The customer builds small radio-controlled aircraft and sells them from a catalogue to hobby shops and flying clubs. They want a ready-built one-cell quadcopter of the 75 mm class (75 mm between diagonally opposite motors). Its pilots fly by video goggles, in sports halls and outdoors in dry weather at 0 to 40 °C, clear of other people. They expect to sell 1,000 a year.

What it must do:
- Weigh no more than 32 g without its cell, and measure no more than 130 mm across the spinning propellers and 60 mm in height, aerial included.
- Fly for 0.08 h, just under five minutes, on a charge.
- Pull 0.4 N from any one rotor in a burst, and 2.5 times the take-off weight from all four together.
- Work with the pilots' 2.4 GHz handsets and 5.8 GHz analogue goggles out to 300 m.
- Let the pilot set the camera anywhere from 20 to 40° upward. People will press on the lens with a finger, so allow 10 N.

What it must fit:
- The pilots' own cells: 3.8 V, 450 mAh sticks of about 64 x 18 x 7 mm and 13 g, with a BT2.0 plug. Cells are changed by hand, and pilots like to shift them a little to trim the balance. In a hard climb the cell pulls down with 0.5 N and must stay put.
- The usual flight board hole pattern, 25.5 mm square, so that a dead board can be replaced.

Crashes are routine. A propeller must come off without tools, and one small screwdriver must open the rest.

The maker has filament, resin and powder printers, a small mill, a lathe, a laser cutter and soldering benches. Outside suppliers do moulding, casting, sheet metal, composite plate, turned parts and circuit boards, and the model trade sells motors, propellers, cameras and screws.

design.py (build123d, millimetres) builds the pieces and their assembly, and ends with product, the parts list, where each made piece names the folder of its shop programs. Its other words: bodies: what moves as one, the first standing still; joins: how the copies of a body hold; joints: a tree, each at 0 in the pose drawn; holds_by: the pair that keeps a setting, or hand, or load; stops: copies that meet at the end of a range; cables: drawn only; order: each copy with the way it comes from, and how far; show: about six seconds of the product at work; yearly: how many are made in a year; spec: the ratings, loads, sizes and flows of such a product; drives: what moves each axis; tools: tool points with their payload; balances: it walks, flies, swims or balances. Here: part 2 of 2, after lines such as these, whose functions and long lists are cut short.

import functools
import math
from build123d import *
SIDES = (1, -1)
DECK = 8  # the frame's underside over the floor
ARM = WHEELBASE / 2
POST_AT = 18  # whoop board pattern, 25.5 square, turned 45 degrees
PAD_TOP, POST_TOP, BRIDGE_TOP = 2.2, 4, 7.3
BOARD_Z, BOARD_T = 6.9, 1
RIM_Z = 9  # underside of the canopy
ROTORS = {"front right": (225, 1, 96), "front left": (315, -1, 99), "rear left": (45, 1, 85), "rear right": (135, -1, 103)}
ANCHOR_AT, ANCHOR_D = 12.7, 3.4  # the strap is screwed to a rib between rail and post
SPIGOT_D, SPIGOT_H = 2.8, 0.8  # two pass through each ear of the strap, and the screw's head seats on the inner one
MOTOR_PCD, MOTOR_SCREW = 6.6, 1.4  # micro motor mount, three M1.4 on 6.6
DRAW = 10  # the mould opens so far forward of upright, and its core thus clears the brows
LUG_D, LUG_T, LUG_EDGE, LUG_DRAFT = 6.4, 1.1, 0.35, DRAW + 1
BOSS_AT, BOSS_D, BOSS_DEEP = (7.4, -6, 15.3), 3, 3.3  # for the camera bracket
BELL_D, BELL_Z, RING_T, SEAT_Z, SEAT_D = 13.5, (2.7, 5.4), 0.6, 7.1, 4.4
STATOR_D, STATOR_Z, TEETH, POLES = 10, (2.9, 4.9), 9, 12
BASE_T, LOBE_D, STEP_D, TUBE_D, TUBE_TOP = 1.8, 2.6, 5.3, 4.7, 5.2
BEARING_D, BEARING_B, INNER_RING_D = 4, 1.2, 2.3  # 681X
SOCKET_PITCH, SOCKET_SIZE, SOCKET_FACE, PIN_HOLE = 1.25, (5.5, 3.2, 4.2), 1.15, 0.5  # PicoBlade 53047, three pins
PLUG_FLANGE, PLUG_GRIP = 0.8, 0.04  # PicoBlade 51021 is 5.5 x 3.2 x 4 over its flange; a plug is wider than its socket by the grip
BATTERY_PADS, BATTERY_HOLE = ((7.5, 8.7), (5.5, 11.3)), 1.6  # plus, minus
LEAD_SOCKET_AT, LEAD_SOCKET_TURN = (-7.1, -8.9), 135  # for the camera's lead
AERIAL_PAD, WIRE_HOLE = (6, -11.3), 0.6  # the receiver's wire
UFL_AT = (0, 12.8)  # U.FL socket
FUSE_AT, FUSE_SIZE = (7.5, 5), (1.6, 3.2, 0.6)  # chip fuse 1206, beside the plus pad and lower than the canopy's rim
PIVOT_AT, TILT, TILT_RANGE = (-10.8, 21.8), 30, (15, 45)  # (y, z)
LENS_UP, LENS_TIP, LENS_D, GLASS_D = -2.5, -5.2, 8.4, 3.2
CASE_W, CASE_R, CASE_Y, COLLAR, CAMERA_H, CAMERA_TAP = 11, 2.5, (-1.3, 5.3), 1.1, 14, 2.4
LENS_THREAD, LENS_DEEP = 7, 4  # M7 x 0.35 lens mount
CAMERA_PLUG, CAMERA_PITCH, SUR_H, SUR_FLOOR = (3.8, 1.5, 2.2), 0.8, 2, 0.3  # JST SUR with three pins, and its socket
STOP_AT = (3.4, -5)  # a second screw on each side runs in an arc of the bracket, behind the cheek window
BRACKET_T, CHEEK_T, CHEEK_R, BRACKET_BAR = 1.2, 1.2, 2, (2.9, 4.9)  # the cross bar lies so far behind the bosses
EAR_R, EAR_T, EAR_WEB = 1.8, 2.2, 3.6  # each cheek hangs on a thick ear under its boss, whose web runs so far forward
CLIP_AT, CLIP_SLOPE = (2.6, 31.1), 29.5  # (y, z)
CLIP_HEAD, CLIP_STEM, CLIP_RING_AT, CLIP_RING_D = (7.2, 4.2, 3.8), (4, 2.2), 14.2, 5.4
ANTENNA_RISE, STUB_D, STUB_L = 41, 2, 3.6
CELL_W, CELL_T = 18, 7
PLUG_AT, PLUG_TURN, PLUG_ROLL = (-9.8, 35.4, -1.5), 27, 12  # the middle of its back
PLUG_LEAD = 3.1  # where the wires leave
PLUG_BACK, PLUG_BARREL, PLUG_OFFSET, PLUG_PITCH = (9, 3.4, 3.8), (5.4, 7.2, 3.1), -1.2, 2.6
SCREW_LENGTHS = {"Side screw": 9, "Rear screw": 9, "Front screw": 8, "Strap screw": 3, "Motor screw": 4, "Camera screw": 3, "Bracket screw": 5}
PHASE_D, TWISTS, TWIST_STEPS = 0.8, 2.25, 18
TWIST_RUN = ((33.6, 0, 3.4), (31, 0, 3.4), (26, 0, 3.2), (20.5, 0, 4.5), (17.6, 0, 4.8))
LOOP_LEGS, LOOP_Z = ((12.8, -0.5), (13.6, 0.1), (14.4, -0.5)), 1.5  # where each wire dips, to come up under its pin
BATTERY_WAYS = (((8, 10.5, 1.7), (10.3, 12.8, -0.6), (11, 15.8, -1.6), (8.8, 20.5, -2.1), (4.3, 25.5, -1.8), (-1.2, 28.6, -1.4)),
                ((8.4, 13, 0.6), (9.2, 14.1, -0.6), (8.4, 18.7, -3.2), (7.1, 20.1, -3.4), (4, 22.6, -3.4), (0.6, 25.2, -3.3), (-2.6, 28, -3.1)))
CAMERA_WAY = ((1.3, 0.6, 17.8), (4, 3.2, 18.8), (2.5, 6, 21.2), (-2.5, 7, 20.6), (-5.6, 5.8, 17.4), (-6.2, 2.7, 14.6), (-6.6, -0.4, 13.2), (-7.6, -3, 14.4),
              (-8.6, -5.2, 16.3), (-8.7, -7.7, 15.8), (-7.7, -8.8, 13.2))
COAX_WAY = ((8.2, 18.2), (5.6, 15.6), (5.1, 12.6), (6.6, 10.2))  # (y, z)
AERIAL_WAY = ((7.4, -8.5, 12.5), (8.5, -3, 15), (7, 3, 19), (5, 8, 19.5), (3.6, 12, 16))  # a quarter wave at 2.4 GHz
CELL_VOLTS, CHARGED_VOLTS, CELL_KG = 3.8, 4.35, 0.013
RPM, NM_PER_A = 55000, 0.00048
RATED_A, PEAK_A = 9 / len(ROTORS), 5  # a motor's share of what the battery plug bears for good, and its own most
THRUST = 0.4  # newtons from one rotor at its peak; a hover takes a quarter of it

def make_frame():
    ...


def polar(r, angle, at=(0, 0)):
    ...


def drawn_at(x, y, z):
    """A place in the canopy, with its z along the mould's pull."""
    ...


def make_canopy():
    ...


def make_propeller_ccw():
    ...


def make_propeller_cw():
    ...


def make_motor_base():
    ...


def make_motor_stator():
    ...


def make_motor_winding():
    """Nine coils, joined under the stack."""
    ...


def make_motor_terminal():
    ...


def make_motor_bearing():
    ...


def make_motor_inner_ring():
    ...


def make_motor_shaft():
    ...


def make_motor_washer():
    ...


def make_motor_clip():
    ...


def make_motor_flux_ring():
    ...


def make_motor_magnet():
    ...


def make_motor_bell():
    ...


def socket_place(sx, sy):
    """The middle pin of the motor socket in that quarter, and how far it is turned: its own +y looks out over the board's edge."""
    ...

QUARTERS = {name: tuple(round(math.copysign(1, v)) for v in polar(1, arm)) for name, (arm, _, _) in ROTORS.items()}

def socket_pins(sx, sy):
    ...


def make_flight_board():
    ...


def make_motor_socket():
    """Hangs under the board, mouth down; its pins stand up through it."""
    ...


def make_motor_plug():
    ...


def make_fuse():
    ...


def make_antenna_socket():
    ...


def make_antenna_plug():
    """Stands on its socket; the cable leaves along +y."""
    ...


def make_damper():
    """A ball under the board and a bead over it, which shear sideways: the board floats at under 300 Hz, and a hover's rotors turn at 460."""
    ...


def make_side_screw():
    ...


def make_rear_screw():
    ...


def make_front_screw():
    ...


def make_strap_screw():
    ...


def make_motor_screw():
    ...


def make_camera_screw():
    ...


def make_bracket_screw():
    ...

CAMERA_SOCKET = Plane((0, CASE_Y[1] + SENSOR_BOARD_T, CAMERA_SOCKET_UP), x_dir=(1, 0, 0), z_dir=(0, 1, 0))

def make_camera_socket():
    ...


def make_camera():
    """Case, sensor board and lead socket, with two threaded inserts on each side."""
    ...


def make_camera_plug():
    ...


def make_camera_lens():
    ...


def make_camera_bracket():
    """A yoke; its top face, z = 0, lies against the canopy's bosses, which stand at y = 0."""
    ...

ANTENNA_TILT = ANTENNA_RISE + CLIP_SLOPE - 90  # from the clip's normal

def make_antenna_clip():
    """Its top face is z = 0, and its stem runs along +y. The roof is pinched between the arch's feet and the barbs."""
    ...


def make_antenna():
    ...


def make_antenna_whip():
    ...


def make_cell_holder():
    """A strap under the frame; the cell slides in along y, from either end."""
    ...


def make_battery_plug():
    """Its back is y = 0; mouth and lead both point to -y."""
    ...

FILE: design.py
# Places
deck = Pos(0, 0, DECK)
on_board = deck * Pos(0, 0, BOARD_Z + BOARD_T)
stators = {name: deck * Pos(*polar(ARM, arm), PAD_TOP) * Rot(0, 0, arm) for name, (arm, _, _) in ROTORS.items()}
rotors = {name: deck * Pos(*polar(ARM, arm), PAD_TOP) * Rot(0, 0, blade) for name, (arm, _, blade) in ROTORS.items()}
sockets = {name: deck * Pos(*socket_place(*q)[0], BOARD_Z) * Rot(0, 0, socket_place(*q)[1]) for name, q in QUARTERS.items()}
camera_place = deck * Pos(0, *PIVOT_AT) * Rot(-TILT, 0, 0)
bracket_place = deck * Pos(0, 0, RIM_Z) * drawn_at(0, *BOSS_AT[1:])
lead_socket_place = on_board * Pos(*LEAD_SOCKET_AT) * Rot(0, 0, LEAD_SOCKET_TURN)
camera_plug_places = [at * Pos(0, 0, SUR_FLOOR) for at in (camera_place * CAMERA_SOCKET.location, lead_socket_place)]
clip_place = deck * Pos(0, *CLIP_AT) * Rot(-CLIP_SLOPE, 0, 0)
antenna_place = clip_place * Pos(0, CLIP_RING_AT) * Rot(ANTENNA_TILT, 0, 0)
plug_place = deck * Pos(*PLUG_AT) * Rot(0, 0, PLUG_TURN) * Rot(0, PLUG_ROLL, 0)
ufl_place = on_board * Pos(*UFL_AT) * Rot(0, 0, 180)
flipped = Rot(180, 0, 0)
bearing_seats = (Pos(0, 0, 0), Pos(0, 0, TUBE_TOP - BEARING_B))

if __name__ == "__main__":
    base, stator, winding, bearing, inner_ring = make_motor_base(), make_motor_stator(), make_motor_winding(), make_motor_bearing(), make_motor_inner_ring()
    shaft, washer, circlip, bell, flux_ring, magnet = make_motor_shaft(), make_motor_washer(), make_motor_clip(), make_motor_bell(), make_motor_flux_ring(), make_motor_magnet()
    motor_screw, socket, plug, damper, camera_plug = make_motor_screw(), make_motor_socket(), make_motor_plug(), make_damper(), make_camera_plug()
    terminal, side_screw, strap_screw, camera_screw, bracket_screw = make_motor_terminal(), make_side_screw(), make_strap_screw(), make_camera_screw(), make_bracket_screw()
    assembly = Compound(children=[
        deck * make_frame(),  # Frame-1
        deck * Pos(0, 0, RIM_Z) * make_canopy(),  # Canopy-1
        deck * Pos(0, 0, BOARD_Z) * make_flight_board(),  # Flight board-1
        deck * make_cell_holder(),  # Cell holder-1
        clip_place * make_antenna_clip(),  # Antenna clip-1
        bracket_place * make_camera_bracket(),  # Camera bracket-1
        *[rotors[n] * Pos(0, 0, SEAT_Z) * make_propeller_ccw() for n in ROTORS if ROTORS[n][1] > 0],  # Propeller CCW
        *[rotors[n] * Pos(0, 0, SEAT_Z) * make_propeller_cw() for n in ROTORS if ROTORS[n][1] < 0],  # Propeller CW
        *[at * base for at in stators.values()],  # Motor base
        *[at * stator for at in stators.values()],  # Motor stator
        *[at * winding for at in stators.values()],  # Motor winding
        *[at * terminal for at in stators.values()],  # Motor terminal
        *[at * seat * bearing for at in stators.values() for seat in bearing_seats],  # Motor bearing
        *[at * seat * inner_ring for at in rotors.values() for seat in bearing_seats],  # Motor inner ring
        *[at * shaft for at in rotors.values()],  # Motor shaft
        *[at * washer for at in rotors.values()],  # Motor washer
        *[at * circlip for at in rotors.values()],  # Motor clip
        *[at * bell for at in rotors.values()],  # Motor bell
        *[at * flux_ring for at in rotors.values()],  # Motor flux ring
        *[at * Rot(0, 0, k * 360 / POLES) * magnet for at in rotors.values() for k in range(POLES)],  # Motor magnet
        *[at * Pos(*polar(MOTOR_PCD / 2, a), -PAD_TOP) * flipped * motor_screw for at in stators.values() for a in (0, 120, 240)],  # Motor screw
        *[at * socket for at in sockets.values()],  # Motor socket
        *[at * plug for at in sockets.values()],  # Motor plug
        *[deck * Pos(*polar(POST_AT, a), POST_TOP) * damper for a in (0, 90, 180, 270)],  # Damper
        *[deck * Pos(s * POST_AT, 0, RIM_Z + LUG_T) * side_screw for s in SIDES],  # Side screw
        *[deck * Pos(s * ANCHOR_AT, 0, -SPIGOT_H) * flipped * strap_screw for s in SIDES],  # Strap screw
        deck * Pos(0, POST_AT, RIM_Z + LUG_T) * make_rear_screw(),  # Rear screw-1
        deck * Pos(0, -POST_AT, RIM_Z) * make_front_screw(),  # Front screw-1
        camera_place * make_camera(),  # Camera-1
        camera_place * make_camera_lens(),  # Camera lens-1
        *[at * camera_plug for at in camera_plug_places],  # Camera plug
        lead_socket_place * make_camera_socket(),  # Camera socket-1
        *[camera_place * Pos(s * (CASE_W / 2 + CHEEK_T), *at) * Rot(0, s * 90, 0) * camera_screw for s in SIDES for at in ((0, 0), STOP_AT)],  # Camera screw
        *[bracket_place * Pos(s * BOSS_AT[0], 0, -EAR_T) * flipped * bracket_screw for s in SIDES],  # Bracket screw
        antenna_place * make_antenna(),  # Antenna-1
        antenna_place * make_antenna_whip(),  # Antenna whip-1
        ufl_place * make_antenna_socket(),  # Antenna socket-1
        ufl_place * make_antenna_plug(),  # Antenna plug-1
        on_board * Pos(*FUSE_AT) * make_fuse(),  # Fuse-1
        plug_place * make_battery_plug(),  # Battery plug-1
    ])


def spot(place, *point):
    return [round(v, 2) for v in (place * Pos(*point)).position]


def lead(d, finish, points, bodies=None):
    """A cable through points; at each it follows the arc through its neighbours."""
    points = [Vector(*p) for p in points]
    chords = [b - a for a, b in zip(points, points[1:])]
    ways = [way.normalized() for way in (chords[0], *(a / a.dot(a) + b / b.dot(b) for a, b in zip(chords, chords[1:])), chords[-1])]
    bodies = bodies or ["airframe"] * len(points)
    return {"d": d, "finish": finish, "through": [[b, [round(v, 2) for v in p], [round(v, 3) for v in w]] for b, p, w in zip(bodies, points, ways)]}


def motor_leads(name):
    """Three wires, twisted along the arm, that loop down behind the bridge and up into the plug."""
    (sx, sy), leads = QUARTERS[name], []
    on_arm = lambda u, w, z: Vector(sx * (u + w) / 2 ** 0.5, sy * (u - w) / 2 ** 0.5, DECK + z)
    run, pins = Edge.make_spline([Vector(p) for p in TWIST_RUN]), sorted(socket_pins(sx, sy), key=lambda pin: abs(pin[0]))
    for k, ((u, w), pin) in enumerate(zip(LOOP_LEGS, pins)):
        twist = [run.position_at(t) + Vector(0, *polar(PHASE_D * 0.64, 90 - 120 * k + 360 * TWISTS * sx * sy * (1 - t))) for t in (i / TWIST_STEPS for i in range(TWIST_STEPS + 1))]
        bend = twist[-1].Z - LOOP_Z
        dip = [on_arm(u + bend + du, w + (twist[-1].Y - w) * (180 - a) / 90, LOOP_Z + dz) for a in (105, 140) for du, dz in [polar(bend, a)]]
        leg, mouth = on_arm(u, w, LOOP_Z), Vector(*pin, DECK + LOOP_Z)
        loop = [(leg + mouth) / 2 + (leg - mouth) / 2 * along - Vector(0, 0, down) * (leg - mouth).length / 2 for along, down in (polar(1, a) for a in range(0, 181, 45))]
        leads.append(lead(PHASE_D, "black rubber", [*(on_arm(*p) for p in twist), *dip, *loop, Vector(*pin, DECK + BOARD_Z - SOCKET_SIZE[2] - PLUG_FLANGE + 0.5)]))
    return leads


def battery_lead(pad, finish, way, up):
    return lead(1.5, finish, [spot(on_board, *pad, -0.5), spot(on_board, *pad, -1.2), *(spot(deck, *p) for p in way),
                              *(spot(plug_place, PLUG_LEAD, by - PLUG_BACK[1], up) for by in (-1.5, 0.5))])


def camera_lead(finish, k):
    """Wire k (-1, 0 or 1) of a flat lead: from the camera in a loop to the back and right, then forward and down to the board's socket."""
    first, last = ([Vector(spot(at, CAMERA_PITCH * k, 0, CAMERA_PLUG[2] + by)) for by in (-0.6, 0.4)] for at in camera_plug_places)
    way, side, points = [Vector(spot(deck, *p)) for p in CAMERA_WAY], Vector(1, 0, 0), []
    for before, point, after in zip((first[1], *way), way, (*way[1:], last[1])):
        ahead = (after - before).normalized()
        side = (side - ahead * side.dot(ahead)).normalized()
        points.append(point + side * CAMERA_PITCH * k)
    return lead(WIRE_HOLE, finish, [*first, *points, *last[::-1]], ["camera"] * 2 + ["airframe"] * (len(way) + 2))


MOTOR = "brushless outrunner motor 1002, 19800 KV, 9N12P, shaft 1.5, 3.8 V 5 A"
CAMERA = "analogue FPV camera, 1/3 inch sensor, 1.8 mm lens, 5 V 0.5 W"
DIPOLE = "5.8 GHz sleeve dipole antenna"
# A motor's parts: how many, material, finish, grams each, and whether they turn.
MOTOR_PARTS = {"Motor base": (1, "aluminium 7075", "#5a2bb0 anodised", 0.2, False), "Motor stator": (1, "silicon steel", "#5d6b52 paint", 0.45, False),
               "Motor winding": (1, "copper", "copper", 0.45, False), "Motor terminal": (1, "FR4", "black plastic", 0.02, False),
               "Motor bearing": (2, "bearing steel", "steel", 0.05, False),
               "Motor inner ring": (2, "bearing steel", "steel", 0.02, True), "Motor shaft": (1, "stainless steel", "steel", 0.17, True),
               "Motor washer": (1, "brass", "brass", 0.004, True), "Motor clip": (1, "spring steel", "blackened steel", 0.01, True),
               "Motor bell": (1, "aluminium 7075", "#5a2bb0 anodised", 0.17, True), "Motor flux ring": (1, "mild steel", "#b08a2a anodised", 0.48, True),
               "Motor magnet": (POLES, "neodymium", "nickel", 0.04, True)}
NUMBERS = {name: k + 1 for k, name in enumerate(ROTORS)}
PROPELLERS = {"front right": "Propeller CCW-1", "front left": "Propeller CW-1", "rear left": "Propeller CCW-2", "rear right": "Propeller CW-2"}


def copies(piece, count, group=1):
    return [f"{piece}-{(group - 1) * count + k + 1}" for k in range(count)]


def motor_copies(name, turning):
    return [c for piece, (count, *_, turns) in MOTOR_PARTS.items() if turns in turning for c in copies(piece, count, NUMBERS[name])]


def bought_screw(piece, name, pitch):
    length = SCREW_LENGTHS[piece]
    return {"bought": f"{name} x {length}, cross recess", "material": "steel", "finish": "blackened steel", "grams": round(0.025 + 0.009 * length, 2),
            "threads": [{"male": True, "d": MOTOR_SCREW, "pitch": pitch, "from": [0, 0, 0], "to": [0, 0, -length]}]}


def tapped(start, end):
    return {"male": False, "d": MOTOR_SCREW, "pitch": 0.3, "from": list(start), "to": list(end)}


def lens_thread(male):
    return {"male": male, "d": LENS_THREAD, "pitch": 0.35, "from": [0, CASE_Y[0] - COLLAR, LENS_UP], "to": [0, CASE_Y[0] - COLLAR + LENS_DEEP, LENS_UP]}


def put(names, way, travel):
    return {"put": names if isinstance(names, list) else [names], "from": [round(v, 3) for v in way], "travel": travel}


ABOVE, BELOW, INTO_CANOPY = (0, 0, 1), (0, 0, -1), (0, *polar(1, DRAW - 90))
motor_pieces = {piece: {"bought": MOTOR, "material": material, "finish": finish, "grams": grams} for piece, (_, material, finish, grams, _) in MOTOR_PARTS.items()}
motor_pieces["Motor base"]["threads"] = [tapped((*polar(MOTOR_PCD / 2, a), 0), (*polar(MOTOR_PCD / 2, a), BASE_T)) for a in (0, 120, 240)]

product = {
    "name": "Ductless 75 mm one-cell FPV quadcopter",
    "yearly": 1000,
    "pieces": {
        "Frame": {"folder": "frame", "material": "PA12", "finish": "#f4620e plastic"},  # sintered for a smooth face where filament would leave steps
        "Canopy": {"folder": "canopy", "material": "PP", "finish": "#f7a714 plastic"},
        "Flight board": {"folder": "flight_board", "material": "FR4", "finish": "black plastic"},
        "Cell holder": {"folder": "cell_holder", "material": "TPU", "finish": "black rubber"},
        "Antenna clip": {"folder": "antenna_clip", "material": "TPU", "finish": "#303030 rubber"},  # moulded, so without a print's rough top
        "Camera bracket": {"folder": "camera_bracket", "material": "PETG", "finish": "black plastic"},
        **{piece: {"bought": f"propeller {kind}, 40 mm, three smoked blades, for a 1.5 mm shaft", "material": "PC", "finish": "#2b2928 plastic", "grams": 0.45}
           for piece, kind in (("Propeller CCW", "1635"), ("Propeller CW", "1635R"))},
        **motor_pieces,
        "Motor screw": bought_screw("Motor screw", "wafer head screw with thread lock M1.4", 0.3),
        "Camera screw": bought_screw("Camera screw", "wafer head screw with nylon patch M1.4", 0.3),
        "Side screw": bought_screw("Side screw", "thread-forming pan head screw 1.4", -0.45),
        "Rear screw": bought_screw("Rear screw", "thread-forming pan head screw 1.4", -0.45),
        "Front screw": bought_screw("Front screw", "thread-forming washer head screw 1.4", -0.45),
        "Strap screw": bought_screw("Strap screw", "thread-forming washer head screw 1.4", -0.45),
        "Bracket screw": bought_screw("Bracket screw", "thread-forming wafer head screw 1.4", -0.45),
        "Damper": {"bought": "flight controller damping grommet, 30 Shore A, bore 2, for a 3 mm hole in a 1 mm board", "material": "silicone", "finish": "black rubber", "grams": 0.06},
        "Motor socket": {"bought": "PicoBlade 53047-0310 socket, 1.25 mm, 3 pins", "material": "nylon", "finish": "#e6d2a8 plastic", "grams": 0.08},
        "Motor plug": {"bought": "PicoBlade 51021-0300 plug, 1.25 mm, 3 pins", "material": "nylon", "finish": "#efe6d0 plastic", "grams": 0.05},
        "Camera": {"bought": CAMERA, "material": "brass inserts in ABS, FR4", "finish": "black plastic", "grams": 1,
                   "threads": [tapped((s * CASE_W / 2, *at), (s * (CASE_W / 2 - CAMERA_TAP), *at)) for s in SIDES for at in ((0, 0), STOP_AT)] + [lens_thread(False)]},
        "Camera lens": {"bought": CAMERA, "material": "glass", "finish": "#1a1a1c plastic", "grams": 0.7, "threads": [lens_thread(True)]},
        "Camera plug": {"bought": "JST SUR plug, 0.8 mm, 3 pins", "material": "nylon", "finish": "#efe6d0 plastic", "grams": 0.02},
        "Camera socket": {"bought": "JST SUR socket, 0.8 mm, 3 pins, surface mount", "material": "nylon", "finish": "#efe6d0 plastic", "grams": 0.02},
        "Antenna": {"bought": DIPOLE, "material": "brass under heat-shrink", "finish": "#55555c plastic", "grams": 0.7},
        "Antenna whip": {"bought": DIPOLE, "material": "copper in FEP", "finish": "#e4e2da plastic", "grams": 0.02},
        "Antenna socket": {"bought": "U.FL socket, surface mount", "material": "brass", "finish": "gold", "grams": 0.02},
        "Antenna plug": {"bought": "U.FL plug for 1.13 mm coaxial cable", "material": "brass", "finish": "gold", "grams": 0.05},
        "Fuse": {"bought": "chip fuse 1206, 15 A, surface mount", "material": "FR4", "finish": "#efe6d0 plastic", "grams": 0.01},
        "Battery plug": {"bought": "BT2.0 battery plug, 2 pins, 9 A, 15 A peak", "material": "nylon", "finish": "#ece8e0 plastic", "grams": 0.5},
    },
    "bodies": {"airframe": ["Frame-1"], **{f"{name} rotor": [*motor_copies(name, [True]), PROPELLERS[name]] for name in ROTORS},
               "camera": ["Camera-1", "Camera lens-1", "Camera plug-1", *copies("Camera screw", 4)]},
    "joins": [
        *([PROPELLERS[name], f"Motor shaft-{k}", "press"] for name, k in NUMBERS.items()),
        *([f"Motor socket-{k}", "Flight board-1", "solder"] for k in NUMBERS.values()), ["Antenna socket-1", "Flight board-1", "solder"],
        ["Camera socket-1", "Flight board-1", "solder"], ["Fuse-1", "Flight board-1", "solder"],
        *([f"Motor plug-{k}", f"Motor socket-{k}", "press"] for k in NUMBERS.values()),
        ["Antenna plug-1", "Antenna socket-1", "press"], ["Camera plug-1", "Camera-1", "press"], ["Camera plug-2", "Camera socket-1", "press"],
        ["Antenna clip-1", "Canopy-1", "snap"], ["Antenna-1", "Antenna clip-1", "press"],
    ],
    "joints": [
        *({"name": name, "type": "hinge", "on": "airframe", "moves": f"{name} rotor", "at": spot(stators[name], 0, 0, 0), "axis": [0, 0, ROTORS[name][1]]} for name in ROTORS),
        {"name": "camera tilt", "type": "hinge", "on": "airframe", "moves": "camera", "at": spot(camera_place, 0, 0, 0), "axis": [-1, 0, 0],
         "range": [end - TILT for end in TILT_RANGE], "holds_by": ["Camera bracket-1", "Camera-1"]},
    ],
    "stops": [{"joint": "camera tilt", "at": end - TILT, "between": ["Camera screw-2", "Camera bracket-1"]} for end in TILT_RANGE],
    "drives": [{"joint": name, "by": [f"Motor stator-{k}", f"Motor flux ring-{k}"], "rated": RATED_A * NM_PER_A, "peak": PEAK_A * NM_PER_A, "speed": RPM * 6} for name, k in NUMBERS.items()],
    "tools": [{"on": "Cell holder-1", "at": [0, 0, DECK - CELL_T / 2], "payload_kg": CELL_KG}],  # the cell
    "balances": True,

    # Cell rail: one-cell 450 mAh high-voltage lithium polymer, 3.8 V (4.35 charged); BT2.0 plug of 9 A, 20 AWG lead, J1 and J2.
    #   A hover draws about 3 A. Shunt R13 and amplifier U11 measure it, and the controller holds the four motors together to the plug's 15 A peak,
    #   so one rotor's 5 A is a burst while another slows; it also cuts a motor whose propeller is jammed.
    #   The rail feeds four speed controllers and their FET bridges (0.2 W each at the rated current, 0.9 W at the peak).
    #   Each drives its motor through three twisted leads and a PicoBlade plug, J101 to J401.
    #   Those plugs are listed for 1 A a pin, which is a hover; as on all boards of this class, bursts of some seconds run over that.
    #   Rotor position comes from back-EMF on the leads, and the bridge brakes by switching both its halves: there are no encoders and no brakes.
    # 5 V rail: step-up converter U1, 2 A, or USB; it feeds the camera (red, yellow and black lead with a plug at each end, J4) and the video amplifier (coaxial lead, J7).
    # 3.3 V rails: regulator U2, 0.5 A, for the flight controller, display chip and radios (aerial wire, J8); regulator U3 for the gyro alone, on SPI.
    # Stop: disarming by radio, or loss of signal, opens all bridges; pulling the plug cuts the supply.
    # Settings: the controller arms only once it has seen the arming switch off since the cell was plugged in,
    #   and it holds the video amplifier at its lowest power while disarmed.
    # The cell is the pilot's, is charged elsewhere and is not drawn. A flight cell has no fuse, so F1, 15 A, stands between the plus pad and the rest of the board.
    #   The controller reads the cell's voltage, and warns in the goggles.
    "cables": [
        *(wire for name in ROTORS for wire in motor_leads(name)),
        battery_lead(BATTERY_PADS[0], "#f2f2f0 rubber", BATTERY_WAYS[0], 0.8),
        battery_lead(BATTERY_PADS[1], "#1f4fb5 rubber", BATTERY_WAYS[1], -0.8),
        *(camera_lead(finish, k) for k, finish in ((1, "#d8301c rubber"), (0, "#e8c820 rubber"), (-1, "black rubber"))),
        lead(1.13, "#3a3a3c rubber", [spot(antenna_place, 0, 0, 0.2 - STUB_L), spot(antenna_place, 0, 0, -2 - STUB_L), *(spot(deck, 0, *p) for p in COAX_WAY),
                                      spot(ufl_place, 0, 3.8, 1.45), spot(ufl_place, 0, 2.8, 1.4)]),
        lead(0.5, "#d0d0d0 rubber", [spot(on_board, *AERIAL_PAD, -0.4), spot(on_board, *AERIAL_PAD, 1.5), *(spot(deck, *p) for p in AERIAL_WAY)]),
    ],
    "order": [
        {"put": ["Frame-1"]},
        *(put(motor_copies(name, [True, False]), ABOVE, 15) for name in ROTORS),
        put(copies("Motor screw", 12), BELOW, 8),
        {"group": "board", "steps": [{"put": ["Flight board-1"]}, put(copies("Motor socket", 4), BELOW, 8), put(["Antenna socket-1", "Camera socket-1", "Fuse-1"], ABOVE, 5),
                                     put(copies("Damper", 4), BELOW, 8)]},
        put("@board", ABOVE, 15),
        put("Front screw-1", ABOVE, 12),
        put(copies("Motor plug", 4), BELOW, 10),
        put("Battery plug-1", (0, 1, 0), 15),  # it hangs on its lead, goes down through the open centre and swings aside for the cell
        put("Cell holder-1", BELOW, 10),
        put(copies("Strap screw", 2), BELOW, 8),
        {"group": "canopy", "steps": [
            {"put": ["Canopy-1"]},
            {"group": "camera", "steps": [{"put": ["Camera bracket-1"]}, put(["Camera-1", "Camera lens-1"], (0, -1, 0), 20),
                                          put(copies("Camera screw", 2), (1, 0, 0), 6), put(copies("Camera screw", 2, 2), (-1, 0, 0), 6),
                                          put("Camera plug-1", (0, *polar(1, -TILT)), 4)]},
            put("@camera", INTO_CANOPY, 25), put(copies("Bracket screw", 2), INTO_CANOPY, 20)]},
        put("Camera plug-2", ABOVE, 5),  # while the canopy is held over the board
        put("@canopy", ABOVE, 25),
        put("Rear screw-1", ABOVE, 12),
        put(copies("Side screw", 2), ABOVE, 15),
        put("Antenna clip-1", (0, *polar(1, 90 - CLIP_SLOPE)), 8),
        put(["Antenna-1", "Antenna whip-1"], (0, *polar(1, ANTENNA_RISE)), 8),  # its plug goes first, through the soft ring and the rear window
        {"put": ["Antenna plug-1"], "path": [[0, 0, 2], [15, -5, 0]]},  # pressed home through the arch
        put(list(PROPELLERS.values()), ABOVE, 10),
    ],
    "show": [
        {"move": {"camera tilt": 15}, "seconds": 0.7}, {"move": {"camera tilt": -15}, "seconds": 0.9}, {"move": {"camera tilt": 0}, "seconds": 0.5},
        {"move": {name: 360 for name in ROTORS}, "seconds": 1.2},
        {"move": {name: 2880 for name in ROTORS}, "seconds": 3, "steady": True},
    ],
    "spec": {"grams": 28, "mates": [["Frame-1", "holes 25.5"]], "run_hours": 0.08, "volts": CELL_VOLTS,
             "loads": [*({"on": f"Motor base-{k}", "newtons": THRUST, "way": ABOVE} for k in NUMBERS.values()),
                       {"on": "Cell holder-1", "newtons": 0.5, "way": BELOW}]},  # the cell in a climb at full throttle
}
